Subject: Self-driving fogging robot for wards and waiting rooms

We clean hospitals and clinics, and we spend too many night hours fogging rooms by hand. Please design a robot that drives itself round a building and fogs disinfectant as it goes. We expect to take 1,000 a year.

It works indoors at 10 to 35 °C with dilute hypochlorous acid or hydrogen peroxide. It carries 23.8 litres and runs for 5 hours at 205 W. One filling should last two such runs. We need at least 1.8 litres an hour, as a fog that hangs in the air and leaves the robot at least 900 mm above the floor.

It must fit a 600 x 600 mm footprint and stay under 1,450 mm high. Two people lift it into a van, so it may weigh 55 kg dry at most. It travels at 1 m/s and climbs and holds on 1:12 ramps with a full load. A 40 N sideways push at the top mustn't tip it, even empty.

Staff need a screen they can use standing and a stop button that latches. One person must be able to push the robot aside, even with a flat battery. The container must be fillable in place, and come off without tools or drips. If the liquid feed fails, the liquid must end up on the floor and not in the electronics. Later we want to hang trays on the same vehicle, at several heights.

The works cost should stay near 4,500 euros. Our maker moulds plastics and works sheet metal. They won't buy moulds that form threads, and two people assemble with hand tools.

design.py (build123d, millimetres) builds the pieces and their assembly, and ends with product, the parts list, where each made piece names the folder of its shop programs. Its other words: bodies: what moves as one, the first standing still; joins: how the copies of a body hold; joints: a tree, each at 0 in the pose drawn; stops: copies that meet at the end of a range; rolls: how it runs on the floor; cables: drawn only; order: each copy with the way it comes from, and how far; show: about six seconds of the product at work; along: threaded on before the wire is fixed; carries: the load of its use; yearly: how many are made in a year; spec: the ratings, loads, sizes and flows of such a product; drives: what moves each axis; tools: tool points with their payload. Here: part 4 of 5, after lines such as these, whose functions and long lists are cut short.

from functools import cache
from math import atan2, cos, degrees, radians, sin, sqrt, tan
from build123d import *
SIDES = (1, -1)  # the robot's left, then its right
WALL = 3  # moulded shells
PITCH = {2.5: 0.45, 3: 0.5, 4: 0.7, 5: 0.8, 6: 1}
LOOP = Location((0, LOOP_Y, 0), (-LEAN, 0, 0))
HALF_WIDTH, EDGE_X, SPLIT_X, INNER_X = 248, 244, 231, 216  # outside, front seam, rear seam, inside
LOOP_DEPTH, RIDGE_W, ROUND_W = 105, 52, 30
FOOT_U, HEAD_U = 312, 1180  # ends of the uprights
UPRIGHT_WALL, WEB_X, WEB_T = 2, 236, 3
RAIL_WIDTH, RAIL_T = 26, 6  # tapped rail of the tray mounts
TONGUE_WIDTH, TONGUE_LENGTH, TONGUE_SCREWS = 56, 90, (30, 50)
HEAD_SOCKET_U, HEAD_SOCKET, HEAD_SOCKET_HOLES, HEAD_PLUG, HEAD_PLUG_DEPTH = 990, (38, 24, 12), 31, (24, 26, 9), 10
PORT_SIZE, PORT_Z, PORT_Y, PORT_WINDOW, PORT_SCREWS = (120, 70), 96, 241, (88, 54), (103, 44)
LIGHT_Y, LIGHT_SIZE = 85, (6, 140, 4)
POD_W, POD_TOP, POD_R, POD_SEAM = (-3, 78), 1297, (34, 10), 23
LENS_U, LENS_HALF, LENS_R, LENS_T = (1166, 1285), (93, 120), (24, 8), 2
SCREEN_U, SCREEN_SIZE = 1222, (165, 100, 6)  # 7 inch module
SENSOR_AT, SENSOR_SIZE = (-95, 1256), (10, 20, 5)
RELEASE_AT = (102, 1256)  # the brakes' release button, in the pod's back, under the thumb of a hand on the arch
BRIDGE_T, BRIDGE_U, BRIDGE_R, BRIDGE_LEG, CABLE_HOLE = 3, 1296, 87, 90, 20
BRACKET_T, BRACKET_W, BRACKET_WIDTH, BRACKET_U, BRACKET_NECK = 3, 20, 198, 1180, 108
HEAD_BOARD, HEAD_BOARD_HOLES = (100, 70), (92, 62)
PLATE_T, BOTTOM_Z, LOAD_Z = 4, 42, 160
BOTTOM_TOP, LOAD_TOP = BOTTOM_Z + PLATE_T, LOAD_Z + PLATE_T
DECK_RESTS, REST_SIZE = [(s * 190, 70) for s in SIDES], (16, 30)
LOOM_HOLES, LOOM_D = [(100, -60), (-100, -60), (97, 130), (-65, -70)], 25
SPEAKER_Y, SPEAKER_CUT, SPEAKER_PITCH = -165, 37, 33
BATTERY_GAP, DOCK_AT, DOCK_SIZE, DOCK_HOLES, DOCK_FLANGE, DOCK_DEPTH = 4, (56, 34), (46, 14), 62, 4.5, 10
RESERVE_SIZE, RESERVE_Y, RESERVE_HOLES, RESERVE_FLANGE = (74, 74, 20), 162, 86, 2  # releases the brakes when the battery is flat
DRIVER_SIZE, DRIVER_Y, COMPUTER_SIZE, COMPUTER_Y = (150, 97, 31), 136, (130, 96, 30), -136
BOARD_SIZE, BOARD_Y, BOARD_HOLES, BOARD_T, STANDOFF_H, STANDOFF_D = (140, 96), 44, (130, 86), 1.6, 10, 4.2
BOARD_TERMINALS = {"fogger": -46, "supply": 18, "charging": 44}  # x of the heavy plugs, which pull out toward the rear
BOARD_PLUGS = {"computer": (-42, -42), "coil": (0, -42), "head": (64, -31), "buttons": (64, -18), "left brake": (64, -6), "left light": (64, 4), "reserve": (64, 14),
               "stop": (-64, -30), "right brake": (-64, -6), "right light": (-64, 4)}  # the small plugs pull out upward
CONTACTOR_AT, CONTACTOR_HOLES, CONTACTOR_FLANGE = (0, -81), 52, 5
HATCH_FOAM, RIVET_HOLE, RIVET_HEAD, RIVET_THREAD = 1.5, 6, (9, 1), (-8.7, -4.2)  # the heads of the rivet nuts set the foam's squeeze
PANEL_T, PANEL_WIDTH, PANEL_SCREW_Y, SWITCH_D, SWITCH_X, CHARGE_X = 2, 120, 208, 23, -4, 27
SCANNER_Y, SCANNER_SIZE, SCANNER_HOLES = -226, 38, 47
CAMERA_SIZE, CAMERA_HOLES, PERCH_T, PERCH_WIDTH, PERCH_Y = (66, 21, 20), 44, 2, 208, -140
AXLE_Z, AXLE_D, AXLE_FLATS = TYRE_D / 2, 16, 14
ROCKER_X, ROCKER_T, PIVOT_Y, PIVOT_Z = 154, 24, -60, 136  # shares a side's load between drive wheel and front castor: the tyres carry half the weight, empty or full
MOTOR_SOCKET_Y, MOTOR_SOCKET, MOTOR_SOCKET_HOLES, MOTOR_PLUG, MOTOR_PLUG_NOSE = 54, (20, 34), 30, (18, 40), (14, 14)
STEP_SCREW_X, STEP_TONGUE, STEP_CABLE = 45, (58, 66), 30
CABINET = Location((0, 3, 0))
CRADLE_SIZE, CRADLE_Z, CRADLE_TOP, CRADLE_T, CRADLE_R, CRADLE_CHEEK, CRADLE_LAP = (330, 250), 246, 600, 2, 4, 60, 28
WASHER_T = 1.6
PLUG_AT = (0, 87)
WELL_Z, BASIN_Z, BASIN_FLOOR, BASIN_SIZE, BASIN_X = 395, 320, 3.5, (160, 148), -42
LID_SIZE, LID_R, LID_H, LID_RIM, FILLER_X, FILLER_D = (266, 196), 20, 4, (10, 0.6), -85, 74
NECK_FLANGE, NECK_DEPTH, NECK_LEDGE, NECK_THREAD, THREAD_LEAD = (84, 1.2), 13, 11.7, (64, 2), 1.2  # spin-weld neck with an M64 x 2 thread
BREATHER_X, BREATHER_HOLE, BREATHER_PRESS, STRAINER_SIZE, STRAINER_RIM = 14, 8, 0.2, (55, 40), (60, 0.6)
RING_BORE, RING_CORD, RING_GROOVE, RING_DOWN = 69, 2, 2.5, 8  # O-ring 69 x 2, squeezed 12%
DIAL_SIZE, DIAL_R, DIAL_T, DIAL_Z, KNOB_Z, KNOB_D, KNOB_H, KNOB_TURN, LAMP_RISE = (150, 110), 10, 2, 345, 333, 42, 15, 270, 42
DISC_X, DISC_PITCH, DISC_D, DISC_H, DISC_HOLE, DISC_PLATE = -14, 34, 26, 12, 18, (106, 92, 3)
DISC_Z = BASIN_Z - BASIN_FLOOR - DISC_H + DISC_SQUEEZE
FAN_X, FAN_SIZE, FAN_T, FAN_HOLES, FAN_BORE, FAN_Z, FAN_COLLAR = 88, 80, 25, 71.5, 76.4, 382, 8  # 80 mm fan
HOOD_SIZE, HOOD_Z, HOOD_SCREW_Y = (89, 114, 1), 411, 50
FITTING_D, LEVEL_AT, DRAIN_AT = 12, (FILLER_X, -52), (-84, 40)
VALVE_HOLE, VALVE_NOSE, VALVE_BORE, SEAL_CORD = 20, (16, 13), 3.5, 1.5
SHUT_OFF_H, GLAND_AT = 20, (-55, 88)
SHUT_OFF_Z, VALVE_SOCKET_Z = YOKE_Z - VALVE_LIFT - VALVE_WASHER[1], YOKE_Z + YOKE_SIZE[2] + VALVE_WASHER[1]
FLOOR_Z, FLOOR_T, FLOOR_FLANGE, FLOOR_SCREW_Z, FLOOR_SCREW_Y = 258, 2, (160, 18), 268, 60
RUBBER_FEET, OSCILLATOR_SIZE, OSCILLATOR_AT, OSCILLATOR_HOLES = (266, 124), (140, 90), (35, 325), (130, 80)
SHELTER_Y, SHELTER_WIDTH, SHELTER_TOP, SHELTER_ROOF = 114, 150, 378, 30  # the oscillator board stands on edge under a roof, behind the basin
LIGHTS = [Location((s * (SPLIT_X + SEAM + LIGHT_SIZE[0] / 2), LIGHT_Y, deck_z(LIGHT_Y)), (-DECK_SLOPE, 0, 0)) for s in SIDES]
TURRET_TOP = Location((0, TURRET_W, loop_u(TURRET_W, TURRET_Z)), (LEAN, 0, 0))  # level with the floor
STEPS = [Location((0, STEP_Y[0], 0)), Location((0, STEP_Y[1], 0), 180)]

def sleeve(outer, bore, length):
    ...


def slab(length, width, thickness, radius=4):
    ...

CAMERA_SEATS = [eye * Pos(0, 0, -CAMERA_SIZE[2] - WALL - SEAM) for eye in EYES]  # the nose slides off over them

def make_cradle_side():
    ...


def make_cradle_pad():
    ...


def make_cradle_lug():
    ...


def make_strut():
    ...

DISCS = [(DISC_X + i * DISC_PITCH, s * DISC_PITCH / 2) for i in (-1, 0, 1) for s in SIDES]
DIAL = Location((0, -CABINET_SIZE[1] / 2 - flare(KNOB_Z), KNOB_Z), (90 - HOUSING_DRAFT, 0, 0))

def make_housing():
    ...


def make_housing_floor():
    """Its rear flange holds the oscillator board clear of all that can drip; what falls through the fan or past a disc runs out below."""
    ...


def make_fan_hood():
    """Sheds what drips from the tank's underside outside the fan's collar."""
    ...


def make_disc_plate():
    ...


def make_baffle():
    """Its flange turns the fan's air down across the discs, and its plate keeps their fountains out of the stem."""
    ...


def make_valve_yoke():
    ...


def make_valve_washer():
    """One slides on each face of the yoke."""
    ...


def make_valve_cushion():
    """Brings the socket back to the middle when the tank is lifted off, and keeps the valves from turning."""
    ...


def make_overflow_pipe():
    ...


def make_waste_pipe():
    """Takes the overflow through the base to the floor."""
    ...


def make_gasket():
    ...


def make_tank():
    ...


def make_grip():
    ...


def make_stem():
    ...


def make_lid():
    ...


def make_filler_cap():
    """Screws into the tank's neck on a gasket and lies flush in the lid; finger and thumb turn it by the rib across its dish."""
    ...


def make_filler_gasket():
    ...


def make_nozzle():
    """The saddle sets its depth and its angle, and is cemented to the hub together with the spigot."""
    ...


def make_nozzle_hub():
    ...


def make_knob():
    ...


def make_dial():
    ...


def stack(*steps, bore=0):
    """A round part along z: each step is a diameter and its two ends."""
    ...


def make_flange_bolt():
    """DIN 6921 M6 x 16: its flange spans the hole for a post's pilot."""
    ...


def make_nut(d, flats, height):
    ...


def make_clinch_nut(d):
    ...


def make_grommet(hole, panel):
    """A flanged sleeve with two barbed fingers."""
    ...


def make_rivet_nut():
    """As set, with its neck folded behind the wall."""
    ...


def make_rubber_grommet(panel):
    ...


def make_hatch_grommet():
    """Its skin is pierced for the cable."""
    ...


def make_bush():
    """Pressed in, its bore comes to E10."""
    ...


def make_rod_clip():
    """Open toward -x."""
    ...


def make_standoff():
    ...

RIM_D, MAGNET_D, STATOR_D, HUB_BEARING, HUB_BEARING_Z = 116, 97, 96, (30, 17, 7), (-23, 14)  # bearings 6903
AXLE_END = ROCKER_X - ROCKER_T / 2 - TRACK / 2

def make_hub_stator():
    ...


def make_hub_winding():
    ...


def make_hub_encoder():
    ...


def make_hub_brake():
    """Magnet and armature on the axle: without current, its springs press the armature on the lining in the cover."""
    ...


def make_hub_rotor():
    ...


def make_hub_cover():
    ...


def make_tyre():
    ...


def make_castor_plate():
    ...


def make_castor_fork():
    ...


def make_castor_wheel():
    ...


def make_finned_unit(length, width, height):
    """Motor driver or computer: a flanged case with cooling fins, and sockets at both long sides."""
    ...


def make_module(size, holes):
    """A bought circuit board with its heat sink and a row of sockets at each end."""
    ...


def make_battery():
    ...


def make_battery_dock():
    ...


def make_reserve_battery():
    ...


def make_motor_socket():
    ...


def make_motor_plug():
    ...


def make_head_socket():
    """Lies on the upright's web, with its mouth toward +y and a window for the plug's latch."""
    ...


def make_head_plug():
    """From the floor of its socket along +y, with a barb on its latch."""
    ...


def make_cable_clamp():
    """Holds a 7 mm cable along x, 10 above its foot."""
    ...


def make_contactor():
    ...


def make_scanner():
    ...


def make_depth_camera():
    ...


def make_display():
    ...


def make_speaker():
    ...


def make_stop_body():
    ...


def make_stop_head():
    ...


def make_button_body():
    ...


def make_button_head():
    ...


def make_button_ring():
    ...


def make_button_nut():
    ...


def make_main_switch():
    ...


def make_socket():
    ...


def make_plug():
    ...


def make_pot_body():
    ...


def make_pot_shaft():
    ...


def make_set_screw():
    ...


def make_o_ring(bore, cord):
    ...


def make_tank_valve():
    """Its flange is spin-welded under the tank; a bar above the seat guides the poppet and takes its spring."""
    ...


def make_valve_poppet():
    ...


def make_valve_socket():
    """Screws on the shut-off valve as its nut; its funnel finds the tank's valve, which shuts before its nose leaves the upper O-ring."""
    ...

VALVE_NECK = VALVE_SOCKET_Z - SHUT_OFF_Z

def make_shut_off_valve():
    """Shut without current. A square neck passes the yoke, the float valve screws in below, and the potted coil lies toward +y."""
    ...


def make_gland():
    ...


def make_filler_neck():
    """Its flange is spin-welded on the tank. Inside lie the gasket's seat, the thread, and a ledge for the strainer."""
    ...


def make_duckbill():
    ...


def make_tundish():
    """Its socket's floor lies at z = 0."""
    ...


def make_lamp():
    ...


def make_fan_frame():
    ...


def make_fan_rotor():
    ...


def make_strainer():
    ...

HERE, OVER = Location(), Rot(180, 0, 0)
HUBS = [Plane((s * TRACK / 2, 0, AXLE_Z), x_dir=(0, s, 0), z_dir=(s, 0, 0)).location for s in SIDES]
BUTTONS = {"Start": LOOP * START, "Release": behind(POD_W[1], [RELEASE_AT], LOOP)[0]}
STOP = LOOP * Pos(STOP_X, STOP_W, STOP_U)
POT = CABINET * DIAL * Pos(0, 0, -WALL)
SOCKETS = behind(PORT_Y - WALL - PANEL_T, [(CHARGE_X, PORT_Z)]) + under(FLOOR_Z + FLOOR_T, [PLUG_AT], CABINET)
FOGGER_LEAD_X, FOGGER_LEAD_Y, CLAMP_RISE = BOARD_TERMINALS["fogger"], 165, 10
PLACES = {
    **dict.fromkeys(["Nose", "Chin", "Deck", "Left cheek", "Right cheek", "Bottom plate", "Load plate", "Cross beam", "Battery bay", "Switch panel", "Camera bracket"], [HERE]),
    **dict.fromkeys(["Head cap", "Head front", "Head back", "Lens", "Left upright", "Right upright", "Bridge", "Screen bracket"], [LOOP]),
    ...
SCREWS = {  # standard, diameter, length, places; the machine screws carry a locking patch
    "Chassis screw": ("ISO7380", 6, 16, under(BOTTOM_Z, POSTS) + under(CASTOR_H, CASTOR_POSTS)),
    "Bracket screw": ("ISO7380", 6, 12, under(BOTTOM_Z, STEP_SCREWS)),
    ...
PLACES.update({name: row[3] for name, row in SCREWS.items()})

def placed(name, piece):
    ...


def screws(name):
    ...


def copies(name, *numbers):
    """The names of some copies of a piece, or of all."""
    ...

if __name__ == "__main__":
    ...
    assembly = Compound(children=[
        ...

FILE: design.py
        *placed("Cradle side", make_cradle_side()),  # Cradle side
        *placed("Cradle lug", make_cradle_lug()),  # Cradle lug
        *placed("Cradle pad", make_cradle_pad()),  # Cradle pad
        *placed("Strut", make_strut()),  # Strut
        *placed("Housing", make_housing()),  # Housing
        *placed("Housing floor", make_housing_floor()),  # Housing floor
        *placed("Disc plate", make_disc_plate()),  # Disc plate
        *placed("Baffle", make_baffle()),  # Baffle
        *placed("Valve yoke", make_valve_yoke()),  # Valve yoke
        *placed("Valve washer", make_valve_washer()),  # Valve washer
        *placed("Valve cushion", make_valve_cushion()),  # Valve cushion
        *placed("Fan hood", make_fan_hood()),  # Fan hood
        *placed("Overflow pipe", make_overflow_pipe()),  # Overflow pipe
        *placed("Waste pipe", make_waste_pipe()),  # Waste pipe
        *placed("Gasket", make_gasket()),  # Gasket
        *placed("Tank", make_tank()),  # Tank
        *placed("Grip", make_grip()),  # Grip
        *placed("Stem", make_stem()),  # Stem
        *placed("Lid", make_lid()),  # Lid
        *placed("Filler cap", make_filler_cap()),  # Filler cap
        *placed("Filler gasket", make_filler_gasket()),  # Filler gasket
        *placed("Nozzle hub", make_nozzle_hub()),  # Nozzle hub
        *placed("Nozzle", make_nozzle()),  # Nozzle
        *placed("Dial", make_dial()),  # Dial
        *placed("Knob", make_knob()),  # Knob
        *placed("Hub stator", make_hub_stator()),  # Hub stator
        *placed("Hub winding", make_hub_winding()),  # Hub winding
        *placed("Hub encoder", make_hub_encoder()),  # Hub encoder
        *placed("Hub brake", make_hub_brake()),  # Hub brake
        *placed("Hub brake lining", stack((STATOR_D, -18.5, -17.5), bore=72)),  # Hub brake lining
        *placed("Hub rotor", make_hub_rotor()),  # Hub rotor
        *placed("Hub cover", make_hub_cover()),  # Hub cover
        *placed("Tyre", make_tyre()),  # Tyre
        *placed("Hub bearing inner ring", sleeve(22, *HUB_BEARING[1:])),  # Hub bearing inner ring
        *placed("Hub bearing outer ring", sleeve(HUB_BEARING[0], 22.1, HUB_BEARING[2])),  # Hub bearing outer ring
        *placed("Castor plate", make_castor_plate()),  # Castor plate
        *placed("Castor fork", make_castor_fork()),  # Castor fork
        *placed("Castor wheel", make_castor_wheel()),  # Castor wheel
        *placed("Bush", make_bush()),  # Bush
        *placed("Rod clip", make_rod_clip()),  # Rod clip
        *placed("Post bolt", make_flange_bolt()),  # Post bolt
        *placed("Battery", make_battery()),  # Battery
        *placed("Battery dock", make_battery_dock()),  # Battery dock
        *placed("Reserve battery", make_reserve_battery()),  # Reserve battery
        *placed("Motor socket", make_motor_socket()),  # Motor socket
        *placed("Motor plug", make_motor_plug()),  # Motor plug
        *placed("Head socket", make_head_socket()),  # Head socket
        *placed("Head plug", make_head_plug()),  # Head plug
        *placed("Deck rest", stack((REST_SIZE[0], 0, REST_SIZE[1]), (4, -6, 0))),  # Deck rest
        *placed("Rivet nut", make_rivet_nut()),  # Rivet nut
        *placed("Hatch grommet", make_hatch_grommet()),  # Hatch grommet
        *placed("Deck grommet", make_rubber_grommet(WALL)),  # Deck grommet
        *placed("Cable clamp", make_cable_clamp()),  # Cable clamp
        *placed("Stem ring", make_o_ring(RING_BORE, RING_CORD)),  # Stem ring
        *placed("Set screw", make_set_screw()),  # Set screw
        *placed("Cradle washer", sleeve(12, 6.4, WASHER_T)),  # Cradle washer
        *placed("Motor driver", make_finned_unit(*DRIVER_SIZE)),  # Motor driver
        *placed("Computer", make_finned_unit(*COMPUTER_SIZE)),  # Computer
        *placed("Contactor", make_contactor()),  # Contactor
        *placed("Scanner", make_scanner()),  # Scanner
        *placed("Depth camera", make_depth_camera()),  # Depth camera
        *placed("Ceiling camera", stack((26, 0, 1.5), (16, -26, 0))),  # Ceiling camera
        *placed("Display", make_display()),  # Display
        *placed("Light sensor", slab(*SENSOR_SIZE, 1)),  # Light sensor
        *placed("Head board", make_module(HEAD_BOARD, HEAD_BOARD_HOLES)),  # Head board
        *placed("Speaker", make_speaker()),  # Speaker
        *placed("Light bar", slab(*LIGHT_SIZE, 0.5)),  # Light bar
        *placed("Stop button body", make_stop_body()),  # Stop button body
        *placed("Stop button head", make_stop_head()),  # Stop button head
        *placed("Start button body", make_button_body()),  # Start button body
        *placed("Start button head", make_button_head()),  # Start button head
        *placed("Start button ring", make_button_ring()),  # Start button ring
        *placed("Start button nut", make_button_nut()),  # Start button nut
        *placed("Release button body", make_button_body()),  # Release button body
        *placed("Release button head", make_button_head()),  # Release button head
        *placed("Release button ring", make_button_ring()),  # Release button ring
        *placed("Release button nut", make_button_nut()),  # Release button nut
        *placed("Main switch", make_main_switch()),  # Main switch
        *placed("Charging socket", make_socket()),  # Charging socket
        *placed("Fogger socket", make_socket()),  # Fogger socket
        *placed("Fogger plug", make_plug()),  # Fogger plug
        *placed("Panel nut", make_nut(16, 19, 2.5)),  # Panel nut
        *placed("Oscillator board", make_module(OSCILLATOR_SIZE, OSCILLATOR_HOLES)),  # Oscillator board
        *placed("Piezo disc", stack((DISC_D, 0, DISC_H), (DISC_HOLE - 0.4, DISC_H, DISC_H + 2))),  # Piezo disc
        *placed("Thermal cut-out", slab(20, 8, 4, 1)),  # Thermal cut-out
        *placed("Fan frame", make_fan_frame()),  # Fan frame
        *placed("Fan rotor", make_fan_rotor()),  # Fan rotor
        *placed("Tank valve", make_tank_valve()),  # Tank valve
        *placed("Tank valve poppet", make_valve_poppet()),  # Tank valve poppet
        *placed("Valve socket", make_valve_socket()),  # Valve socket
        *placed("Valve ring", make_o_ring(VALVE_NOSE[0] - 0.5, SEAL_CORD)),  # Valve ring
        *placed("Shut-off valve", make_shut_off_valve()),  # Shut-off valve
        *placed("Valve gland", make_gland()),  # Valve gland
        *placed("Gland nut", make_nut(FITTING_D, 17, 5)),  # Gland nut
        *placed("Float valve", stack((FITTING_D, 0, 7), (26, -8, 0), (9, -14, -8), (42, -40, -14), bore=VALVE_BORE)),  # Float valve
        *placed("Duckbill", make_duckbill()),  # Duckbill
        *placed("Tundish", make_tundish()),  # Tundish
        *placed("Level switch", stack((FITTING_D, -12, 0), (20, 0, 4), (8, 4, 64), (24, 18, 36), (24, 42, 58))),  # Level switch
        *placed("Drain valve", stack((FITTING_D, 0, 9), (20, -6, 0), (FITTING_D, -45, -6), (19, -67, -45))),  # Drain valve
        *placed("Bulkhead nut", make_nut(FITTING_D, 18, 5)),  # Bulkhead nut
        *placed("Strainer", make_strainer()),  # Strainer
        *placed("Filler neck", make_filler_neck()),  # Filler neck
        *placed("Breather", stack((BREATHER_HOLE + BREATHER_PRESS, -4, 0), (13, 0, 3), bore=3)),  # Breather
        *placed("Potentiometer body", make_pot_body()),  # Potentiometer body
        *placed("Potentiometer shaft", make_pot_shaft()),  # Potentiometer shaft
        *placed("Potentiometer nut", make_nut(7, 10, 2.5)),  # Potentiometer nut
        *placed("Lamp", make_lamp()),  # Lamp
        *placed("Rubber foot", stack((20, CRADLE_Z + CRADLE_T - FLOOR_Z, 0))),  # Rubber foot
        *placed("Loom grommet", make_grommet(LOOM_D, PLATE_T)),  # Loom grommet
        *placed("Lead grommet", make_grommet(CABLE_HOLE, BRIDGE_T)),  # Lead grommet
        *placed("Standoff", make_standoff()),  # Standoff
        *placed("Clinch nut M6", make_clinch_nut(6)),  # Clinch nut M6
        *placed("Clinch nut M5", make_clinch_nut(5)),  # Clinch nut M5
        *placed("Clinch nut M4", make_clinch_nut(4)),  # Clinch nut M4
        *screws("Chassis screw"),  # Chassis screw
        *screws("Bracket screw"),  # Bracket screw
        *screws("Castor screw"),  # Castor screw
        *screws("Fork screw"),  # Fork screw
        *screws("Arm screw"),  # Arm screw
        *screws("Axle screw"),  # Axle screw
        *screws("Battery screw"),  # Battery screw
        *screws("Speaker screw"),  # Speaker screw
        *screws("Unit screw"),  # Unit screw
        *screws("Socket screw"),  # Socket screw
        *screws("Reserve screw"),  # Reserve screw
        *screws("Scanner screw"),  # Scanner screw
        *screws("Camera screw"),  # Camera screw
        *screws("Board screw"),  # Board screw
        *screws("Flange screw"),  # Flange screw
        *screws("Plate screw"),  # Plate screw
        *screws("Rail screw"),  # Rail screw
        *screws("Beam screw"),  # Beam screw
        *screws("Upright screw"),  # Upright screw
        *screws("Bridge screw"),  # Bridge screw
        *screws("Deck screw"),  # Deck screw
        *screws("Hatch screw"),  # Hatch screw
        *screws("Hanger screw"),  # Hanger screw
        *screws("Pod screw"),  # Pod screw
        *screws("Strut screw"),  # Strut screw
        *screws("Lug screw"),  # Lug screw
        *screws("Cradle bolt"),  # Cradle bolt
        *screws("Nose screw"),  # Nose screw
        *screws("Chin screw"),  # Chin screw
        *screws("Cheek screw"),  # Cheek screw
        *screws("Head screw"),  # Head screw
        *screws("Disc screw"),  # Disc screw
        *screws("Fan screw"),  # Fan screw
        *screws("Baffle screw"),  # Baffle screw
        *screws("Floor screw"),  # Floor screw
    ])


# ---------------------------------------------------------------- The product

GRAPHITE, GRAPHITE_PAINT, WHITE = "#3b3b42 plastic", "#3b3b42 paint", "#f2f2f4 plastic"
HUB_MOTOR = "brushless hub motor 5.5 inch, 24 V 150 W, 200 rpm, with tyre, two ball bearings, 1024-line encoder and spring-applied brake 4 N m, IP54, 60 kg"
CASTOR = "plate castor with a non-marking 50 x 20 wheel and double ball race, 40 kg"
STOP_BUTTON = "short-body emergency stop switch 16 mm, twist to release, 2 NC, 3 A"
PUSH_BUTTON = "short-body sealed push button 12 mm, momentary, 2 A, with ring and nut"
SOCKET = "GX aviation connector, 16 mm panel socket, {} pins, 125 V, 5 A"
MOTOR_CONNECTOR = "keyed hybrid connector IP66, 3 contacts of 35 A peak and 9 of 2 A, {}"
TANK_VALVE = "self-closing tank valve 16 mm with spin-weld flange, stainless spring and FKM seat"
FAN = "waterproof fan with brushless motor, 80 x 25, 24 V 2.4 W, 64 m3/h"
POTENTIOMETER = "sealed panel potentiometer 10k, 6 mm D shaft, M7 bush"
LIQUID_KG = 23.8


def made(name, material, finish):
    return {name: {"folder": name.lower().replace(" ", "_"), "material": material, "finish": finish}}


def bought(name, material, finish, grams, *threads, **flags):
    return {"bought": name, "material": material, "finish": finish, "grams": grams, **({"threads": list(threads)} if threads else {}), **flags}


def thread(male, d, low, high, pitch=None, x=0):
    return {"male": male, "d": d, "pitch": pitch or PITCH[d], "from": [x, 0, low], "to": [x, 0, high]}


def spot(place, x=0, y=0, z=0):
    return list((place * Pos(x, y, z)).position)


def way(place, x=0, y=0, z=1):
    return list((place * Pos(x, y, z)).position - place.position)


def place_of(copy):
    name, _, number = copy.rpartition("-")
    return PLACES[name][int(number) - 1]


def put(names, origin=None, travel=60):
    return [{"put": names.split(", ") if isinstance(names, str) else names, **({"from": origin, "travel": travel} if origin else {})}]


def axial(name, *numbers, sign=1, travel=None):
    """Steps that bring copies in along their own axes; those that point the same way share a step."""
    steps = {}
    for copy in copies(name, *numbers):
        steps.setdefault(tuple(round(v, 5) + 0 for v in way(place_of(copy), z=sign)), []).append(copy)
    travel = travel or (SCREWS[name][2] + 2 if name in SCREWS else 15)
    return [step for origin, names in steps.items() for step in put(names, list(origin), travel)]


def group(name, *steps):
    return [{"group": name, "steps": sum(steps, [])}]


def joined(names, host, how):
    return [[name, host, how] for name in names]


ABOVE, BELOW, FRONT, REAR, LEFT, RIGHT = [0, 0, 1], [0, 0, -1], [0, -1, 0], [0, 1, 0], [1, 0, 0], [-1, 0, 0]
LOOP_UP, LOOP_DOWN, LOOP_FRONT, LOOP_REAR = way(LOOP), way(LOOP, z=-1), way(LOOP, 0, -1, 0), way(LOOP, 0, 1, 0)
DRIVE_SIDES = [(1, "left", 1), (2, "right", -1)]
CASTOR_NAMES = list(enumerate(["front left", "front right", "rear left", "rear right"], 1))
CLINCHED = {"Load plate-1": {6: range(1, 11)}, "Scanner bracket-1": {6: (11, 12)}, "Castor bracket-1": {6: range(13, 23)}, "Rocker fork-1": {6: (23, 24)},
            "Rocker fork-2": {6: (25, 26)}, "Screen bracket-1": {4: (1, 2)}, "Bridge-1": {4: (3, 4), 5: range(1, 9)}, "Battery bay-1": {4: (5, 6)},
            "Switch panel-1": {4: range(7, 11)}, "Cradle lug-1": {4: (11, 12)}, "Cradle lug-2": {4: (13, 14)},
            "Housing floor-1": {4: range(15, 19)}}  # each sheet's nuts, by size and number


def with_nuts(sheet):
    return sum((axial(f"Clinch nut M{d}", *numbers) for d, numbers in CLINCHED[sheet].items()), put(sheet))


def hub_fixed(n):
    return [f"Hub stator-{n}", f"Hub winding-{n}", f"Hub encoder-{n}", f"Hub brake-{n}", *copies("Hub bearing inner ring", *two(n))]


def hub_turning(n):
    return [f"Hub rotor-{n}", f"Hub cover-{n}", f"Hub brake lining-{n}", f"Tyre-{n}", *copies("Hub bearing outer ring", *two(n))]


def four(n):
    return range(4 * n - 3, 4 * n + 1)


def two(n):
    return 2 * n - 1, 2 * n


def rocker_module(n, side, s):
    return group(f"{side} rocker", put(f"Rocker-{n}"), axial("Bush", *two(n)), put(f"Castor arm-{n}", BELOW), axial("Arm screw", *two(n)),
                 group(f"{side} fork", with_nuts(f"Rocker fork-{n}")), put(f"@{side} fork", ABOVE), put(f"Pivot pin-{n}", [s, 0, 0]),
                 put(copies("Rod clip", *two(n)), BELOW, 20)) + put(f"@{side} rocker", BELOW)


def button(name):
    return put([f"{name} button {part}-1" for part in ("body", "head", "ring")], way(BUTTONS[name]), 20) + axial(f"{name} button nut")


def through_window(name, rise):
    """Each upright's socket or plug is taken in hand at the window, on its lead, and slid down into its place."""
    return [{"put": [f"{name}-{n}"], "path": [way(LOOP, z=rise), [s * 40, 0, 0]]} for n, _, s in DRIVE_SIDES]


ORDER = sum([
    put("Bottom plate-1"), axial("Speaker", travel=30), axial("Speaker screw"),
    *[group(name, with_nuts(f"{name.capitalize()}-1")) + put(f"@{name}", ABOVE) for name in ("scanner bracket", "castor bracket")], axial("Bracket screw"), axial("Lead grommet", 2, 3),
    axial("Scanner", travel=40), axial("Scanner screw"), put("Chin-1", FRONT), axial("Chin screw"),
    axial("Post"), axial("Castor post"), axial("Chassis screw"),
    group("bay", with_nuts("Battery bay-1"), axial("Battery dock", travel=25), axial("Flange screw", 1, 2), put("Battery pad-1", BELOW, 90)), put("@bay", ABOVE, 130), axial("Battery screw", *four(1)),
    # Contactor, driver, computer, the wheels' sockets and both rockers are screwed on and plugged at the bench.
    group("load plate", with_nuts("Load plate-1"), axial("Loom grommet"), axial("Cable clamp"), axial("Standoff", *four(1), sign=-1), axial("Bump ring"),
          put("Contactor-1", ABOVE), axial("Flange screw", 3, 4), put("Motor driver-1, Computer-1", BELOW), axial("Unit screw", travel=40),
          axial("Motor socket"), axial("Socket screw", *four(1), travel=40), *[rocker_module(*side) for side in DRIVE_SIDES], axial("Fork screw")),
    put("@load plate", ABOVE, 120), axial("Post bolt", travel=20),
    put("Foot plate-1", LEFT), put("Foot plate-2", RIGHT), axial("Rail screw"), put("Cross beam-1", ABOVE, 250), axial("Beam screw"),
    put("Left cheek-1", LEFT, 100), put("Right cheek-1", RIGHT, 100), axial("Cheek screw"), axial("Light bar"), axial("Gutter tape"), axial("Deck rest"),
    group("rear panel", with_nuts("Switch panel-1"), axial("Main switch", travel=30), axial("Charging socket", sign=-1), axial("Panel nut", 1)), put("@rear panel", REAR),
    group("cameras", put("Camera bracket-1"), axial("Depth camera"), axial("Camera screw")), [{"put": ["@cameras"], "path": [[0, -10, 0], [0, 0, 80]]}], axial("Plate screw"),
    # The power board is plugged in the open, before the deck goes on.
    put("Power board-1", ABOVE), axial("Board screw", *four(1)),
    group("deck", put("Deck-1"), axial("Deck grommet")), put("@deck", REAR, 400), axial("Deck screw"), axial("Rivet nut"), axial("Hatch seal"),
    axial("Hatch"), axial("Hatch screw"), axial("Hatch grommet"),
    group("waste", put("Waste pipe-1"), axial("Tundish", travel=25)), put("@waste", ABOVE, 200),
    # Wheels, castors and batteries go in and come out from below, with all shells on; each wheel's lead ends in a plug beside it.
    *[put(hub_fixed(n) + hub_turning(n), BELOW, 150) for n, _, _ in DRIVE_SIDES], axial("Axle cap", travel=30), axial("Axle screw", travel=40), axial("Motor plug", travel=110),
    *[put([f"Castor {part}-{n}" for part in ("plate", "fork", "wheel")], BELOW, 80) for n, _ in CASTOR_NAMES], axial("Castor screw"),
    put("Battery-1", BELOW, 100), put("Battery lid-1", BELOW), axial("Battery screw", *four(2)), put("Reserve battery-1", BELOW), axial("Reserve screw"),
    # The base's leads are drawn up each upright as it is lowered, and end in a socket at its window; the head's end in plugs.
    put("Left upright-1, Right upright-1", LOOP_UP, TONGUE_LENGTH + 10), axial("Upright screw"), through_window("Head socket", 40), axial("Socket screw", *four(2)),
    group("head", put("Head cap-1"), put("Stop button body-1, Stop button head-1", LOOP_UP), axial("Ceiling camera", travel=40), axial("Panel nut", 3, 4, travel=30),
          group("bridge", with_nuts("Bridge-1"), axial("Lead grommet", 1)), put("@bridge", LOOP_DOWN, 150), axial("Head screw", *four(1)),
          group("screen bracket", with_nuts("Screen bracket-1"), axial("Standoff", *four(2), sign=-1)),
          put("@screen bracket", LOOP_DOWN), axial("Hanger screw"), axial("Head board"), axial("Board screw", *four(2)),
          group("face", put("Head front-1"), put("Lens-1", LOOP_FRONT), put("Display-1, Light sensor-1", LOOP_REAR)),
          put("@face", LOOP_FRONT, 80), axial("Head screw", *four(2)),
          group("back", put("Head back-1"), *map(button, BUTTONS)),
          put("@back", LOOP_REAR, 100), axial("Pod screw", travel=70)),
    put("@head", LOOP_UP, BRIDGE_LEG + 10), axial("Bridge screw"), through_window("Head plug", 25), put("Trim-1", LEFT, 30), put("Trim-2", RIGHT, 30),
    put(copies("Strut"), FRONT), axial("Strut screw"), axial("Cradle foot", travel=90),
    group("cradle", put("Cradle back-1"), put("Cradle side-1", LEFT, 80), put("Cradle side-2", RIGHT, 80),
          *[group(f"{side} lug", with_nuts(f"Cradle lug-{n}")) + put(f"@{side} lug", [s, 0, 0]) for n, side, s in DRIVE_SIDES], axial("Cradle pad")),
    put("@cradle", REAR, 300), axial("Cradle washer", travel=370), axial("Cradle bolt", travel=470), axial("Lug screw"),
    # The nose comes off with loop and cradle in place.
    group("nose", put("Nose-1"), axial("Camera pane")), put("@nose", LOOP_FRONT, 150), axial("Nose screw", travel=150),
    group("mist unit", put("Housing-1"), axial("Piezo disc", sign=-1, travel=100), put("Disc plate-1", BELOW, 100), axial("Disc screw"), axial("Thermal cut-out", travel=100),
          axial("Level switch", travel=120), axial("Drain valve", sign=-1, travel=100), axial("Bulkhead nut", travel=100),
          axial("Overflow pipe", sign=-1, travel=130), axial("Duckbill", sign=-1, travel=40),
          axial("Valve gland", travel=150), axial("Gland nut", travel=50),
          group("valves", put("Shut-off valve-1"), axial("Float valve", sign=-1), axial("Valve washer", 1), axial("Valve cushion"), put("Valve yoke-1", ABOVE),
                axial("Valve washer", 2), axial("Valve socket"), axial("Valve ring", 1), axial("Valve ring", 2)), put("@valves", ABOVE, 100),
          put("Fan frame-1, Fan rotor-1", BELOW, 150), axial("Fan screw"), put("Baffle-1, Fan hood-1", ABOVE), axial("Baffle screw"),
          [{"put": ["Lamp-1"], "path": [way(POT, z=-12), [0, 0, -150]]}, {"put": ["Potentiometer body-1", "Potentiometer shaft-1"], "path": [way(POT, z=-22), [0, 0, -110]]}],
          axial("Potentiometer nut", travel=25), axial("Dial", travel=25), axial("Knob", travel=25), axial("Set screw", travel=25),
          group("floor", with_nuts("Housing floor-1"), axial("Standoff", *four(3), sign=-1), axial("Oscillator board"), axial("Board screw", *four(3)),
                axial("Fogger socket", sign=-1), axial("Panel nut", 2), axial("Rubber foot", sign=-1)),
          put("@floor", BELOW, 140), axial("Floor screw")),
    put("@mist unit", ABOVE, 400), axial("Fogger plug"), put("Gasket-1", ABOVE, 200),
    group("tank", put("Tank-1"), axial("Filler neck"), put("Stem-1", ABOVE, 500), put("Grip-1", LEFT), put("Grip-2", RIGHT), put("Tank valve-1, Tank valve poppet-1", BELOW)),
    [{"put": ["@tank"], "path": [[0, 0, 200], [20, 0, 0], [0, -300, 0]]}],
    axial("Strainer", travel=60), axial("Lid", travel=80), axial("Stem ring"),
    group("filler cap", put("Filler cap-1"), axial("Filler gasket", sign=-1), axial("Breather")), put("@filler cap", ABOVE, 25),
    group("nozzle tree", put("Nozzle hub-1"), axial("Nozzle", travel=30)), put("@nozzle tree", ABOVE, 30),
], [])


def cable(d, colour, *points, start="chassis", frame=HERE):
    """Straight runs through the points, with bends of just over three diameters."""
    points = [(frame * Pos(*p)).position for p in points]
    ways = [(b - a).normalized() for a, b in zip(points, points[1:])]
    through = [(points[0], ways[0])]
    for corner, a, b in zip(points[1:], ways, ways[1:]):
        reach = 3.1 * d * tan(radians(a.get_angle(b)) / 2)
        through += [(corner - a * reach, a), (corner + b * reach, b)]
    through.append((points[-1], ways[-1]))
    return {"d": d, "finish": f"{colour} rubber", "through": [[start if n < 3 else "chassis", list(at), list(along)] for n, (at, along) in enumerate(through)]}


def leads(*points, frame=HERE):
    """A black and a red wire side by side; red lies toward pin 1."""
    return [cable(1.3, colour, *points, frame=frame * Pos(s * 0.6, s * 0.6, 0)) for s, colour in zip(SIDES, ("black", "red"))]


PLUG_Z, SOCKET_Z, DUCT_X = LOAD_Z + STANDOFF_H + 6, LOAD_Z - 14, INNER_X + RAIL_T + 3
HEAD_PLUG_X, HEAD_PLUG_U = WEB_X - HEAD_SOCKET[2] / 2, HEAD_SOCKET_U + HEAD_SOCKET[1] / 2 - HEAD_PLUG_DEPTH + HEAD_PLUG[1]
BOW_X, BOW_Z, MOTOR_LEAD_Z = 119.8, 62, LOAD_Z - CLAMP_RISE  # a wheel's lead hangs in a bow between axle and plug


def from_dock(x, z, run):
    """Out of the battery's connector, toward the rear or, with a negative run, the front."""
    y = DOCK_AT[1] + DOCK_SIZE[1] / 2 * (1 if run > 0 else -1)
    return [(DOCK_AT[0] + x, y + reach, z) for reach in (0, run)]

def to_board(name, d):
    """Down into one of the board's small plugs."""
    x, y = BOARD_PLUGS[name]
    return [(x, BOARD_Y + y, PLUG_Z + rise) for rise in (max(3.6 * d, 10), 0)]


def to_terminal(name, shift, run):
    return [(BOARD_TERMINALS[name] + shift, BOARD_Y + BOARD_SIZE[1] / 2 + reach, PLUG_Z) for reach in (run, -7)]


def to_unit(size, y, x, side, run):
    return [(x, y + side * (size[1] / 2 + reach), SOCKET_Z) for reach in (run, 0)]


def to_driver(x, side=-1, run=30):
    return to_unit(DRIVER_SIZE, DRIVER_Y, x, side, run)


def to_computer(x, side=-1, run=16):
    return to_unit(COMPUTER_SIZE, COMPUTER_Y, x, side, run)


def to_oscillator(end, row, low, shift=0, run=7):
    """Up from a drip loop into one of the oscillator board's sockets."""
    x, y, z = OSCILLATOR_AT[0] + end * (OSCILLATOR_SIZE[0] / 2 - 5) + shift, SHELTER_Y - STANDOFF_H - 9, OSCILLATOR_AT[1] + 15 * row
    return [(x, y - run, low), (x, y - run, z), (x, y, z)]


def to_head_board(end, rise):
    return [spot(LOOP, end * (HEAD_BOARD[0] / 2 - 5), BRACKET_W + STANDOFF_H + 9 + reach, SCREEN_U + rise) for reach in (28 - rise / 2, 0)]


def riser(hole, low, high, dx=0, dy=0):
    """Up through one of the load plate's holes."""
    x, y = LOOM_HOLES[hole]
    return [(x + dx, y + dy, z) for z in (low, high)]


def up_the_loop(side, w):
    """From the load plate over the cross beam and through an upright to its socket."""
    z = PLUG_Z + 5 + w - RIDGE_W
    return [(side * 190, -6, z), (side * (DUCT_X - 4), w - 116, z + 18), spot(LOOP, side * DUCT_X, w, FOOT_U - 27), spot(LOOP, side * DUCT_X, w, HEAD_SOCKET_U - 100),
            spot(LOOP, side * HEAD_PLUG_X, w, HEAD_SOCKET_U - HEAD_SOCKET[1] / 2)]


def into_the_head(side, w, turns=(11, 34, 56, 79)):
    """From the head's plug round the shoulder inside the bridge."""
    x, u = WEB_X - BRIDGE_T - BRIDGE_R, BRIDGE_U - BRIDGE_T - BRIDGE_R
    radius = (DUCT_X - x) / cos(radians(turns[0]))
    return [spot(LOOP, side * HEAD_PLUG_X, w, HEAD_PLUG_U), spot(LOOP, side * DUCT_X, w, HEAD_PLUG_U + 50),
            *(spot(LOOP, side * (x + radius * cos(radians(a))), w, u + radius * sin(radians(a))) for a in turns)]


SWITCH_TAGS = [spot(place_of("Main switch-1"), 0, s * 3.5, -25) for s in SIDES]

# Rails
#   Traction, 25.9 V, 12 A rated and 50 A peak: battery (protection board, thermistor, 60 A fuse) - dock - contactor - motor driver, on 10 mm2.
#   Service, 25.9 V, 8 A (9.6 A at 21 V): battery (15 A fuse) - dock - main switch - power board (two fuses side by side: 10 A for the fogger, 3 A for converters and coils), on 2.5 mm2.
#   Run, 25.9 V, 0.6 A: power board - stop button - run relay, which the start button sets and which then holds itself. It feeds both brakes,
#   the coils of contactor and fogger relay, and the 22 ohm pre-charge of the driver. Releasing the stop button restarts nothing.
#   Push, 24 V, 0.45 A: battery (ahead of the main switch) or reserve battery, a diode each - 0.75 A fuse - release button - both brakes, and nothing else.
#   While the button is held the robot rolls, also when stopped, switched off, flat or hung; let go, it brakes. The reserve lasts 3 hours.
#   Fogger, 25.9 V, 6 A (7.4 A at 21 V): relay on the power board - plug and socket, two pins a pole - oscillator board.
#   12 V, 1.7 A: first converter of the power board - computer.  12 V, 0.9 A: second converter - head board and light bars.
#   5 V USB: computer - scanner (0.2 A) and depth cameras (0.4 A each); head board - display (0.5 A), ceiling camera (0.3 A) and light sensor.
#   Charging, 29.4 V, 8 A: charging socket, two pins a pole - charge relay and 10 A fuse on the power board - dock - the battery's protection board.
#   The charger pulls that relay in through the fifth pin, and the computer then leaves the contactor open; without the plug the pins are dead.
# Loads and inputs
#   Hub motors: one channel of the motor driver each; three phases, encoder and brake share a cable through the axle, and a plug beside the wheel.
#   Computer: reads the run rail and the charger's pin, and switches brakes, contactor (1 s after the run rail) and fogger relay, through the power board.
#   Motor driver: CAN from the computer.  Head board: Ethernet from the computer.  Speaker: the computer's amplifier.
#   Stop button: one contact drops the run rail, which cuts drives and mist and applies the brakes; the other opens the driver's stop input.
#   Piezo discs, fan, lamp, potentiometer, level switch and thermal cut-out: two or three leads each to the oscillator board.
#   Shut-off valve, 0.1 A: oscillator board - the level switch's upper contact - coil. It is shut whenever the fogger is off or the basin is too full.
#   The board reports a too full and an empty basin on the fogger plug's other two pins; at too full the computer stops the robot and calls for help.
#   Head: 12 V, Ethernet and both push buttons pass the plug in the left upright, and both stop circuits the one in the right; unplugged, they read as a stop.
CABLES = [
    cable(6, "red", *from_dock(14, 142, -25), *riser(0, 142, 184, -4, 2), (19, -76, 184)),
    cable(6, "red", (-19, -86, 188), *riser(1, 188, 138, 4, -2), *to_driver(-13)),
    cable(6, "black", from_dock(-17, SOCKET_Z, 1)[0], to_driver(39)[1]),
    cable(3.5, "red", *from_dock(-6, 136, 37), (50, 78, SWITCH_TAGS[0][2]), (SWITCH_X, 170, SWITCH_TAGS[0][2]), SWITCH_TAGS[0]),
    cable(3.5, "red", SWITCH_TAGS[1], (SWITCH_X, 180, 104), *riser(2, 115, PLUG_Z, -2, 7), *to_terminal("supply", -2.5, 45)),
    cable(3.5, "black", *from_dock(8, 136, 24), (80, 90, 136), *riser(2, 136, PLUG_Z, -6, 2), *to_terminal("supply", 2.5, 40)),
    cable(3.5, "red", *from_dock(18, 144, 17), *riser(2, 144, PLUG_Z, -3, -7), *to_terminal("charging", 7.5, 26)),
    cable(5, "black", spot(SOCKETS[0], z=-12), (CHARGE_X, 190, PORT_Z), *riser(2, 105, PLUG_Z, 5, -2), *to_terminal("charging", -2.5, 34)),
    *[cable(7, "black", spot(hub, z=AXLE_END), (s * BOW_X, 0, AXLE_Z), (s * BOW_X, 38, BOW_Z), (s * ROCKER_X, MOTOR_SOCKET_Y, BOW_Z),
            spot(place_of(f"Motor plug-{n}"), z=MOTOR_PLUG[1]), start=f"{side} rocker") for hub, (n, side, s) in zip(HUBS, DRIVE_SIDES)],
    *[cable(7, "black", (s * ROCKER_X, MOTOR_SOCKET_Y + MOTOR_SOCKET[0] / 2, MOTOR_LEAD_Z), (s * ROCKER_X, 180, MOTOR_LEAD_Z), (s * 120, 214, SOCKET_Z), *to_driver(s * 39, 1))
      for s in SIDES],
    *[cable(3, "grey", (s * (ROCKER_X - MOTOR_SOCKET[0] / 2), MOTOR_SOCKET_Y, SOCKET_Z), (s * 112, MOTOR_SOCKET_Y, SOCKET_Z), *riser(n - 1, 134, 172, s * 4, 7),
            (s * 90, 20, 172), (s * 82, 30, PLUG_Z + 10), *to_board(f"{side} brake", 3)) for n, side, s in DRIVE_SIDES],
    *leads(*(spot(STEPS[1], 0, STEP_CABLE, z) for z in (BOTTOM_Z + RESERVE_SIZE[2], 84)), *riser(2, 84, PLUG_Z + 10, 5, 6), *to_board("reserve", 1.3)),
    cable(4, "grey", to_computer(13, 1)[1], to_driver(13)[1]),
    *leads((0, CONTACTOR_AT[1] + 17, PLUG_Z + 10), *to_board("coil", 1.3), frame=Pos(X=-1.25)),
    cable(1.3, "red", (-19, -81, 186), (-26, -81, 186), (-26, -50, 186), *((x + 2.5, y, z) for x, y, z in to_board("coil", 3.5))),
    cable(4, "black", *to_computer(-39, 1, 18)[::-1], *riser(3, SOCKET_Z, 189), *to_board("computer", 4)),
    cable(4, "black", *to_board("head", 4)[::-1], *up_the_loop(1, RIDGE_W - 8)),
    cable(4, "black", *into_the_head(1, RIDGE_W - 8), spot(LOOP, 85, RIDGE_W - 6, 1282), *to_head_board(1, 15)),
    cable(5, "blue", *to_computer(39, 1, 22)[::-1], *riser(0, 142, 184, 4, -4), *up_the_loop(1, RIDGE_W - 2)),
    cable(5, "blue", *into_the_head(1, RIDGE_W - 2), spot(LOOP, 95, RIDGE_W + 6, 1278), *to_head_board(1, 0)),
    cable(3, "grey", *to_board("buttons", 3)[::-1], *up_the_loop(1, RIDGE_W + 4)),
    *leads(*into_the_head(1, RIDGE_W + 7, (11, 34, 56)), spot(place_of("Start button body-1"), 0, 4.5, -11.5)),
    *leads(*into_the_head(1, RIDGE_W + 3.5), spot(LOOP, RELEASE_AT[0] + 8, RIDGE_W + 10, 1280), *(spot(place_of("Release button body-1"), z=z) for z in (-22, -13))),
    cable(4, "yellow", *to_board("stop", 4)[::-1], *up_the_loop(-1, RIDGE_W - 3)),
    cable(4, "yellow", *into_the_head(-1, RIDGE_W - 3, (11, 34, 56)), spot(STOP, -6.9, -3, -25)),
    cable(4, "yellow", *to_driver(-39)[::-1], *riser(1, 144, 186, -4, 0), *up_the_loop(-1, RIDGE_W + 4)),
    cable(4, "yellow", *into_the_head(-1, RIDGE_W + 4, (11, 34, 56)), spot(STOP, -6.9, 3, -25)),
    *[wire for light, (_, side, s) in zip(LIGHTS, DRIVE_SIDES)
      for wire in leads(*(spot(light, 0, LIGHT_SIZE[1] / 2 - 3, z) for z in (-LIGHT_SIZE[2], -22)), (s * 200, 140, PLUG_Z), (s * 150, 60, PLUG_Z + 10), *to_board(f"{side} light", 1.3))],
    cable(3, "black", (13, SCANNER_Y + SCANNER_SIZE / 2, 82), (13, -195, 82), *to_computer(13)),
    *leads((0, SPEAKER_Y + 13, BOTTOM_Z + 18), (0, SPEAKER_Y + 13, 100), (-13, -200, 120), *to_computer(-13)),
    *[cable(4, "black", spot(seat), spot(seat, z=-22), (s * 45, -205, 180), *to_computer(s * 39, run=21)) for seat, s in zip(CAMERA_SEATS, SIDES)],
    cable(3, "black", spot(LOOP * TURRET_TOP, z=-26), spot(LOOP, 0, RIDGE_W, BRIDGE_U + 12), spot(LOOP, 0, RIDGE_W, BRIDGE_U - 25), *to_head_board(-1, 15)),
    cable(1, "white", (0, POD_W[0] + LENS_T + SCREEN_SIZE[2], SCREEN_U), (0, BRACKET_W + STANDOFF_H, SCREEN_U), frame=LOOP),
    cable(2, "white", *((SENSOR_AT[0], w, SENSOR_AT[1]) for w in (POD_W[0] + LENS_T + SENSOR_SIZE[2], 13)), *((-6, w, SCREEN_U) for w in (13, BRACKET_W + STANDOFF_H)), frame=LOOP),
    cable(7, "black", spot(place_of("Fogger plug-1"), z=39), spot(CABINET, *PLUG_AT, LOAD_TOP + CLAMP_RISE),
          (PLUG_AT[0], FOGGER_LEAD_Y, LOAD_TOP + CLAMP_RISE), (FOGGER_LEAD_X, FOGGER_LEAD_Y, PLUG_Z), to_terminal("fogger", 0, 0)[1]),
    cable(4, "black", (*PLUG_AT, FLOOR_Z + FLOOR_T + 12), (*PLUG_AT, 281), *to_oscillator(-1, -1, 0, run=16)[1:], frame=CABINET),
    cable(3, "grey", spot(DIAL, 0, -17.5, -WALL - 2), spot(DIAL, 0, -38, -WALL - 2), (77, -60, 295), *to_oscillator(1, -1, 288, -3, 11), frame=CABINET),
    cable(3, "black", (FILLER_X + 11, 30, SHUT_OFF_Z - SHUT_OFF_H / 2), (GLAND_AT[0], 30, SHUT_OFF_Z - SHUT_OFF_H / 2), (GLAND_AT[0], 62, HOOD_Z), (*GLAND_AT, HOOD_Z),
          (*GLAND_AT, 283), (0, 62, 283), *to_oscillator(1, 1, 283, 3, 16), frame=CABINET),
    *[wire for points in (
        *[((x, y, DISC_Z), (x, y, 299 - 2 * n), *to_oscillator(-1, n % 2, 299 - 2 * n, 3 * (n // 2 - 1), 7 + 3 * (n % 2))) for n, (x, y) in enumerate(DISCS)],
        ((FAN_X + 38, -20, FAN_Z - FAN_T), (FAN_X + 38, -20, 300), *to_oscillator(1, 0, 300, 3)),
        ((DISC_X, 0, DISC_Z - DISC_PLATE[2] - 4), (DISC_X, 0, 294), *to_oscillator(1, 0, 294, -3)),
        ((*LEVEL_AT, BASIN_Z - 12), (*LEVEL_AT, 279), *to_oscillator(1, 1, 279, 0, 10)),
        (spot(DIAL, 0, LAMP_RISE, -WALL - 6), spot(DIAL, 0, LAMP_RISE, -24), (83, -95, 310), *to_oscillator(1, -1, 296, 3)),
    ) for wire in leads(*points, frame=CABINET)],
]

product = {
    "name": "Mobile sanitizing service robot",
    "yearly": 1000,
    "pieces": {
        **made("Nose", "ABS", GRAPHITE),
        **made("Camera pane", "acrylic", "#101014 clear"),
        **made("Chin", "ABS", GRAPHITE),
        **made("Deck", "ABS", GRAPHITE),
        **made("Left cheek", "ABS", WHITE),
        **made("Right cheek", "ABS", WHITE),
        **made("Gutter tape", "foam", "black foam"),
        **made("Head cap", "ABS", WHITE),
        **made("Head front", "ABS", GRAPHITE),
        **made("Head back", "ABS", GRAPHITE),
        **made("Lens", "acrylic", "#101014 clear"),
        **made("Left upright", "aluminium 6063-T6", GRAPHITE_PAINT),
        **made("Right upright", "aluminium 6063-T6", GRAPHITE_PAINT),
        **made("Trim", "ABS", WHITE),
        **made("Bridge", "mild steel S235", "zinc steel"),
        **made("Screen bracket", "aluminium 5052-H32", "aluminium"),
        **made("Bottom plate", "aluminium 5052-H32", "aluminium"),
        **made("Load plate", "aluminium 5052-H32", "aluminium"),
        **made("Foot plate", "structural steel S355", "zinc steel"),
        **made("Cross beam", "aluminium 6061-T6", "aluminium"),
        **made("Scanner bracket", "structural steel S355", "black paint"),
        **made("Castor bracket", "structural steel S355", "black paint"),
        **made("Post", "aluminium 6061-T6", "aluminium"),
        **made("Castor post", "aluminium 6061-T6", "aluminium"),
        **made("Rocker", "aluminium 6061-T6", "aluminium"),
        **made("Castor arm", "structural steel S355", "zinc steel"),
        **made("Rocker fork", "structural steel S355", "zinc steel"),
        **made("Pivot pin", "hardened shaft steel", "ground steel"),
        **made("Axle cap", "structural steel S355", "zinc steel"),
        **made("Bump ring", "rubber NBR", "black rubber"),
        **made("Battery bay", "galvanised steel DX51D", "zinc steel"),
        **made("Battery lid", "galvanised steel DX51D", "zinc steel"),
        **made("Battery pad", "foam", "black foam"),
        **made("Hatch", "aluminium 5052-H32", GRAPHITE_PAINT),
        **made("Hatch seal", "foam", "black foam"),
        **made("Switch panel", "steel DC01", "black paint"),
        **made("Camera bracket", "aluminium 5052-H32", "aluminium"),
        **made("Power board", "FR4", "green plastic"),
        **made("Cradle foot", "aluminium 6061-T6", GRAPHITE_PAINT),
        **made("Cradle back", "steel DC01", GRAPHITE_PAINT),
        **made("Cradle side", "steel DC01", GRAPHITE_PAINT),
        **made("Cradle lug", "steel DC01", GRAPHITE_PAINT),
        **made("Cradle pad", "foam", "black foam"),
        **made("Strut", "steel DC01", GRAPHITE_PAINT),
        **made("Housing", "ABS", WHITE),
        **made("Housing floor", "aluminium 5052-H32", "aluminium"),
        **made("Disc plate", "aluminium 5052-H32", "aluminium"),
        **made("Baffle", "stainless steel 316", "stainless steel"),
        **made("Valve yoke", "stainless steel 316", "stainless steel"),
        **made("Valve washer", "stainless steel 316", "stainless steel"),
        **made("Valve cushion", "foam", "black foam"),
        **made("Fan hood", "stainless steel 316", "stainless steel"),
        **made("Overflow pipe", "ABS", "black plastic"),
        **made("Waste pipe", "ABS", "black plastic"),
        **made("Gasket", "foam", "white foam"),
        **made("Tank", "HDPE", WHITE),
        **made("Grip", "HDPE", "#26262b plastic"),
        **made("Stem", "HDPE", WHITE),
        **made("Lid", "ABS", "#26262b plastic"),
        **made("Filler cap", "ABS", "#26262b plastic"),
        **made("Filler gasket", "rubber EPDM", "black rubber"),
        **made("Nozzle hub", "ABS", WHITE),
        **made("Nozzle", "ABS", WHITE),
        **made("Dial", "acrylic", "black plastic"),
        **made("Knob", "aluminium 6061-T6", "aluminium"),
        "Hub stator": bought(HUB_MOTOR, "steel", "steel", 850),
        "Hub winding": bought(HUB_MOTOR, "copper", "copper", 380),
        "Hub encoder": bought(HUB_MOTOR, "FR4", "green plastic", 5),
        "Hub brake": bought(HUB_MOTOR, "steel", "steel", 220),
        "Hub brake lining": bought(HUB_MOTOR, "phenolic laminate", "dark grey plastic", 6),
        "Hub rotor": bought(HUB_MOTOR, "steel", "black paint", 1050),
        "Hub cover": bought(HUB_MOTOR, "aluminium", "black paint", 100),
        "Tyre": bought(HUB_MOTOR, "rubber", "black rubber", 260),
        "Hub bearing inner ring": bought(HUB_MOTOR, "steel", "steel", 6),
        "Hub bearing outer ring": bought(HUB_MOTOR, "steel", "steel", 12),
        "Castor plate": bought(CASTOR, "zinc steel", "zinc steel", 86),
        "Castor fork": bought(CASTOR, "steel", "blackened steel", 93),
        "Castor wheel": bought(CASTOR, "rubber", "dark grey rubber", 33),
        "Bush": bought("flanged plain bush 10 x 12 x 10, flange 18, plastic", "filled pa6 with solid lubricant", "dark grey plastic", 0.71),
        "Rod clip": {"bought": "DIN6799 8"},
        "Post bolt": bought("hex flange bolt M6 x 16, class 8.8, zinc plated, DIN 6921", "steel, class 8.8", "zinc steel", 8.2, thread(True, 6, -16, 0)),
        "Battery": bought("lithium-ion battery pack 25.9 V 40 Ah, with protection board, thermistor, 60 A traction fuse and 15 A service fuse", "cells in a plastic case", "black plastic", 5200),
        "Battery dock": bought("floating blade connector for the battery, 6 poles, 60 A", "pa6", "black plastic", 35),
        "Reserve battery": bought("reserve battery 24 V 1.5 Ah, eight CR123A primary cells with PTC protection and plug, in a flanged case", "cells in a plastic case", "black plastic", 180),
        "Motor socket": bought(MOTOR_CONNECTOR.format("right-angle flange socket"), "pa6", "black plastic", 22),
        "Motor plug": bought(MOTOR_CONNECTOR.format("push-in cable plug"), "pa6", "black plastic", 18),
        "Head socket": bought("keyed panel socket, 12 poles, 5 A, with M3 inserts", "pa6", "black plastic", 12, *[thread(False, 3, 0, 8, x=s * HEAD_SOCKET_HOLES / 2) for s in SIDES]),
        "Head plug": bought("keyed latching cable plug, 12 poles, 5 A", "pa6", "black plastic", 7),
        "Deck rest": bought("rubber bumper 16 x 30 with M4 x 6 stud", "rubber", "black rubber", 9, thread(True, 4, -6, 0)),
        "Rivet nut": bought("blind rivet nut M4, flat head, sheet 0.5-3, stainless steel", "stainless steel 304", "stainless steel", 1.4, thread(False, 4, *RIVET_THREAD), set=True),
        "Hatch grommet": bought("rubber grommet, blind, for a 20 mm hole, 20 x 15, 1.5 mm panel", "rubber EPDM", "black rubber", 2, flexible=True),
        "Deck grommet": bought("rubber grommet for a 20 mm hole, 20 x 15, 3 mm panel", "rubber EPDM", "black rubber", 2.17, flexible=True),
        "Cable clamp": bought("self-adhesive cable clamp 7 mm", "pa6", "black plastic", 1),
        "Stem ring": {"bought": "ORING 69x2", "material": "rubber FKM"},
        "Set screw": {"bought": "ISO4026 M4x10", "finish": "stainless steel"},
        "Cradle washer": {"bought": "ISO7089 M6", "finish": "stainless steel"},
        "Motor driver": bought("two-channel hub motor servo driver 24 V, 2 x 17 A, 2 x 35 A peak, CAN", "aluminium", "black paint", 430),
        "Computer": bought("fanless navigation computer 12 V 15 W, with gyro, wireless, CAN, isolated inputs and outputs, and audio amplifier", "aluminium", "aluminium", 420),
        "Contactor": bought("DC contactor 80 A, coil 24 V 2 W, with M4 inserts", "pa6", "black plastic", 90,
                            *[thread(False, 4, 0, CONTACTOR_FLANGE, x=s * CONTACTOR_HOLES / 2) for s in SIDES]),
        "Scanner": bought("laser scanner 905 nm, 12 m, 5 V 1 W", "pc", "black plastic", 45),
        "Depth camera": bought("stereo depth camera, USB 5 V 2 W", "aluminium", "black plastic", 50,
                               *[thread(False, 3, 0, 6, x=s * CAMERA_HOLES / 2) for s in SIDES]),
        "Ceiling camera": bought("infrared marker camera with ring light, M16 panel mount, USB 5 V 1.5 W", "aluminium", "black plastic", 18, thread(True, 16, -14, 0, 1)),
        "Display": bought("7 inch touch display 1024 x 600, 5 V 2.5 W", "glass", "#10233f plastic", 190),
        "Light sensor": bought("ambient light sensor module, I2C, 5 V 1 mA", "FR4", "dark grey plastic", 1),
        "Head board": bought("display computer module 12 V 6 W", "FR4", "green plastic", 70),
        "Speaker": bought("splash-proof voice speaker 40 mm, 4 ohm, 3 W", "zinc steel", "black paint", 44),
        "Light bar": bought("LED light bar 12 V 0.5 W", "acrylic", "#8fd4e8 plastic", 4),
        "Stop button body": bought(STOP_BUTTON, "pa6", "black plastic", 10, thread(True, 16, -9.5, -0.5, 1)),
        "Stop button head": bought(STOP_BUTTON, "pa6", "red plastic", 6),
        **{f"{name} button {part}": bought(PUSH_BUTTON, *row) for name in BUTTONS for part, *row in (
            ("body", "stainless steel 304", "stainless steel", 4, thread(True, 12, -10, 0, 0.75)), ("head", "stainless steel 304", "stainless steel", 0.8),
            ("ring", "rubber", "black rubber", 0.1), ("nut", "brass", "nickel", 1.1, thread(False, 12, 0, 3, 0.75)))},
        "Main switch": bought("round rocker switch, hole 23, on-off, 16 A 250 V", "pa6", "red plastic", 8.5),
        "Charging socket": bought(SOCKET.format(5), "brass", "brass", 12, thread(True, 16, 0, 11.5, 1)),
        "Fogger socket": bought(SOCKET.format(6), "zinc alloy", "nickel", 12, thread(True, 16, 0, 11.5, 1)),
        "Fogger plug": bought("GX aviation plug GX16-6, 6 contacts, 7 mm cable, 200 V, 5 A", "zinc alloy", "nickel", 24, thread(False, 16, 3.5, 10.5, 1)),
        "Panel nut": bought("panel nut M16 x 1", "brass", "nickel", 2, thread(False, 16, 0, 2.5, 1)),
        "Oscillator board": bought("six-channel 1.7 MHz mist driver module 21 to 30 V, 150 W, conformally coated, with fan, valve, level, alarm and cut-out terminals", "FR4", "green plastic", 190),
        "Piezo disc": bought("ultrasonic mist transducer 20 mm, 1.7 MHz, 350 mL/h, in its FKM sealing holder", "rubber FKM", "black rubber", 12),
        "Thermal cut-out": bought("bimetal thermal cut-out 65 C, 5 A", "steel", "steel", 3),
        "Fan frame": bought(FAN, "pbt, glass-filled", "black plastic", 44),
        "Fan rotor": bought(FAN, "pbt, glass-filled", "dark grey plastic", 30),
        "Tank valve": bought(TANK_VALVE, "HDPE", "white plastic", 5),
        "Tank valve poppet": bought(TANK_VALVE, "PP", "white plastic", 1),
        "Valve socket": bought("funnel socket for a 16 mm self-closing tank valve, M12 female", "PP", "white plastic", 6, thread(False, FITTING_D, 0, 8, 1.75)),
        "Valve ring": {"bought": "ORING 15.5x1.5", "material": "rubber FKM"},
        "Shut-off valve": bought("normally closed solenoid valve M12 with FKM seal and potted coil, 24 V 2.5 W, IP68", "PP", "white plastic", 60,
                                 thread(True, FITTING_D, VALVE_NECK, VALVE_NECK + 7, 1.75), thread(False, FITTING_D, -SHUT_OFF_H, 8 - SHUT_OFF_H, 1.75)),
        "Valve gland": {"bought": "GLAND M12"},
        "Gland nut": bought("plastic lock nut M12 x 1.5", "PP", "white plastic", 1, thread(False, FITTING_D, 0, 5, 1.5)),
        "Float valve": bought("upright float valve M12 with FKM seal", "PP", "white plastic", 18, thread(True, FITTING_D, 0, 7, 1.75)),
        "Duckbill": bought("slip-on duckbill check valve for 16 mm pipe", "silicone", "black rubber", 2),
        "Tundish": bought("tundish 40 mm with solvent socket for 16 mm pipe", "ABS", "black plastic", 8),
        "Level switch": bought("two-point reed float switch M12 with FKM seal, 0.5 A", "PP", "white plastic", 17, thread(True, FITTING_D, -12, 0, 1.75)),
        "Drain valve": bought("self-closing drain coupling M12 with long neck and FKM seal", "PP", "white plastic", 12, thread(True, FITTING_D, 0, 9, 1.75)),
        "Bulkhead nut": bought("plastic bulkhead nut M12", "PP", "white plastic", 1, thread(False, FITTING_D, 0, 5, 1.75)),
        "Strainer": bought("filler strainer 55 x 40", "stainless steel 304", "stainless steel", 37),
        "Filler neck": bought("flush spin-weld filler neck M64 x 2", "HDPE", "white plastic", 17, thread(False, NECK_THREAD[0], -NECK_LEDGE, 0, NECK_THREAD[1])),
        "Breather": bought("press-in breather for an 8 mm hole, with a liquid-tight PTFE membrane", "PP", "black plastic", 0.5),
        "Potentiometer body": bought(POTENTIOMETER, "zinc steel", "zinc steel", 6.5, thread(True, 7, 1, 7, 0.75)),
        "Potentiometer shaft": bought(POTENTIOMETER, "aluminium", "aluminium", 1.6),
        "Potentiometer nut": bought("panel nut M7 x 0.75", "brass", "nickel", 0.8, thread(False, 7, 0, 2.5, 0.75)),
        "Lamp": bought("green LED 5 mm, 2 V 20 mA, with leads", "epoxy", "green plastic", 0.3),
        "Rubber foot": {"bought": "FOOT 20x10"},
        "Loom grommet": bought("snap-in nylon grommet, hole 25, bore 22, for 4 mm plate", "pa6", "black plastic", 1.2),
        "Lead grommet": bought("snap-in nylon grommet, hole 20, bore 17, for 3 mm plate", "pa6", "black plastic", 0.8),
        "Standoff": {"bought": "STANDOFF M3x10"},
        "Clinch nut M6": {"bought": "CLINCH M6"},
        "Clinch nut M5": {"bought": "CLINCH M5"},
        "Clinch nut M4": {"bought": "CLINCH M4"},
        **{name: {"bought": f"{standard} {'' if standard == 'TAPPING' else 'M'}{d}x{length}", "finish": "stainless steel"} for name, (standard, d, length, _) in SCREWS.items()},
    },
    "bodies": {
        "chassis": ["Bottom plate-1"],
        **{f"{side} rocker": [f"Rocker-{n}", f"Axle cap-{n}", *hub_fixed(n), *copies("Bush", *two(n)), *copies("Axle screw", *four(n)),
                              f"Castor arm-{n}", *copies("Arm screw", *two(n)), f"Castor plate-{n}", *copies("Castor screw", *four(n))] for n, side, _ in DRIVE_SIDES},
        **{f"{side} wheel": hub_turning(n) for n, side, _ in DRIVE_SIDES},
        **{f"{name} {part}": [f"Castor {part}-{n}"] for n, name in CASTOR_NAMES for part in ("fork", "wheel")},
        "knob": ["Knob-1", "Set screw-1", "Potentiometer shaft-1"],
        "fan": ["Fan rotor-1"],
        "stop button": ["Stop button head-1"],
        **{f"{name.lower()} button": [f"{name} button head-1"] for name in BUTTONS},
    },
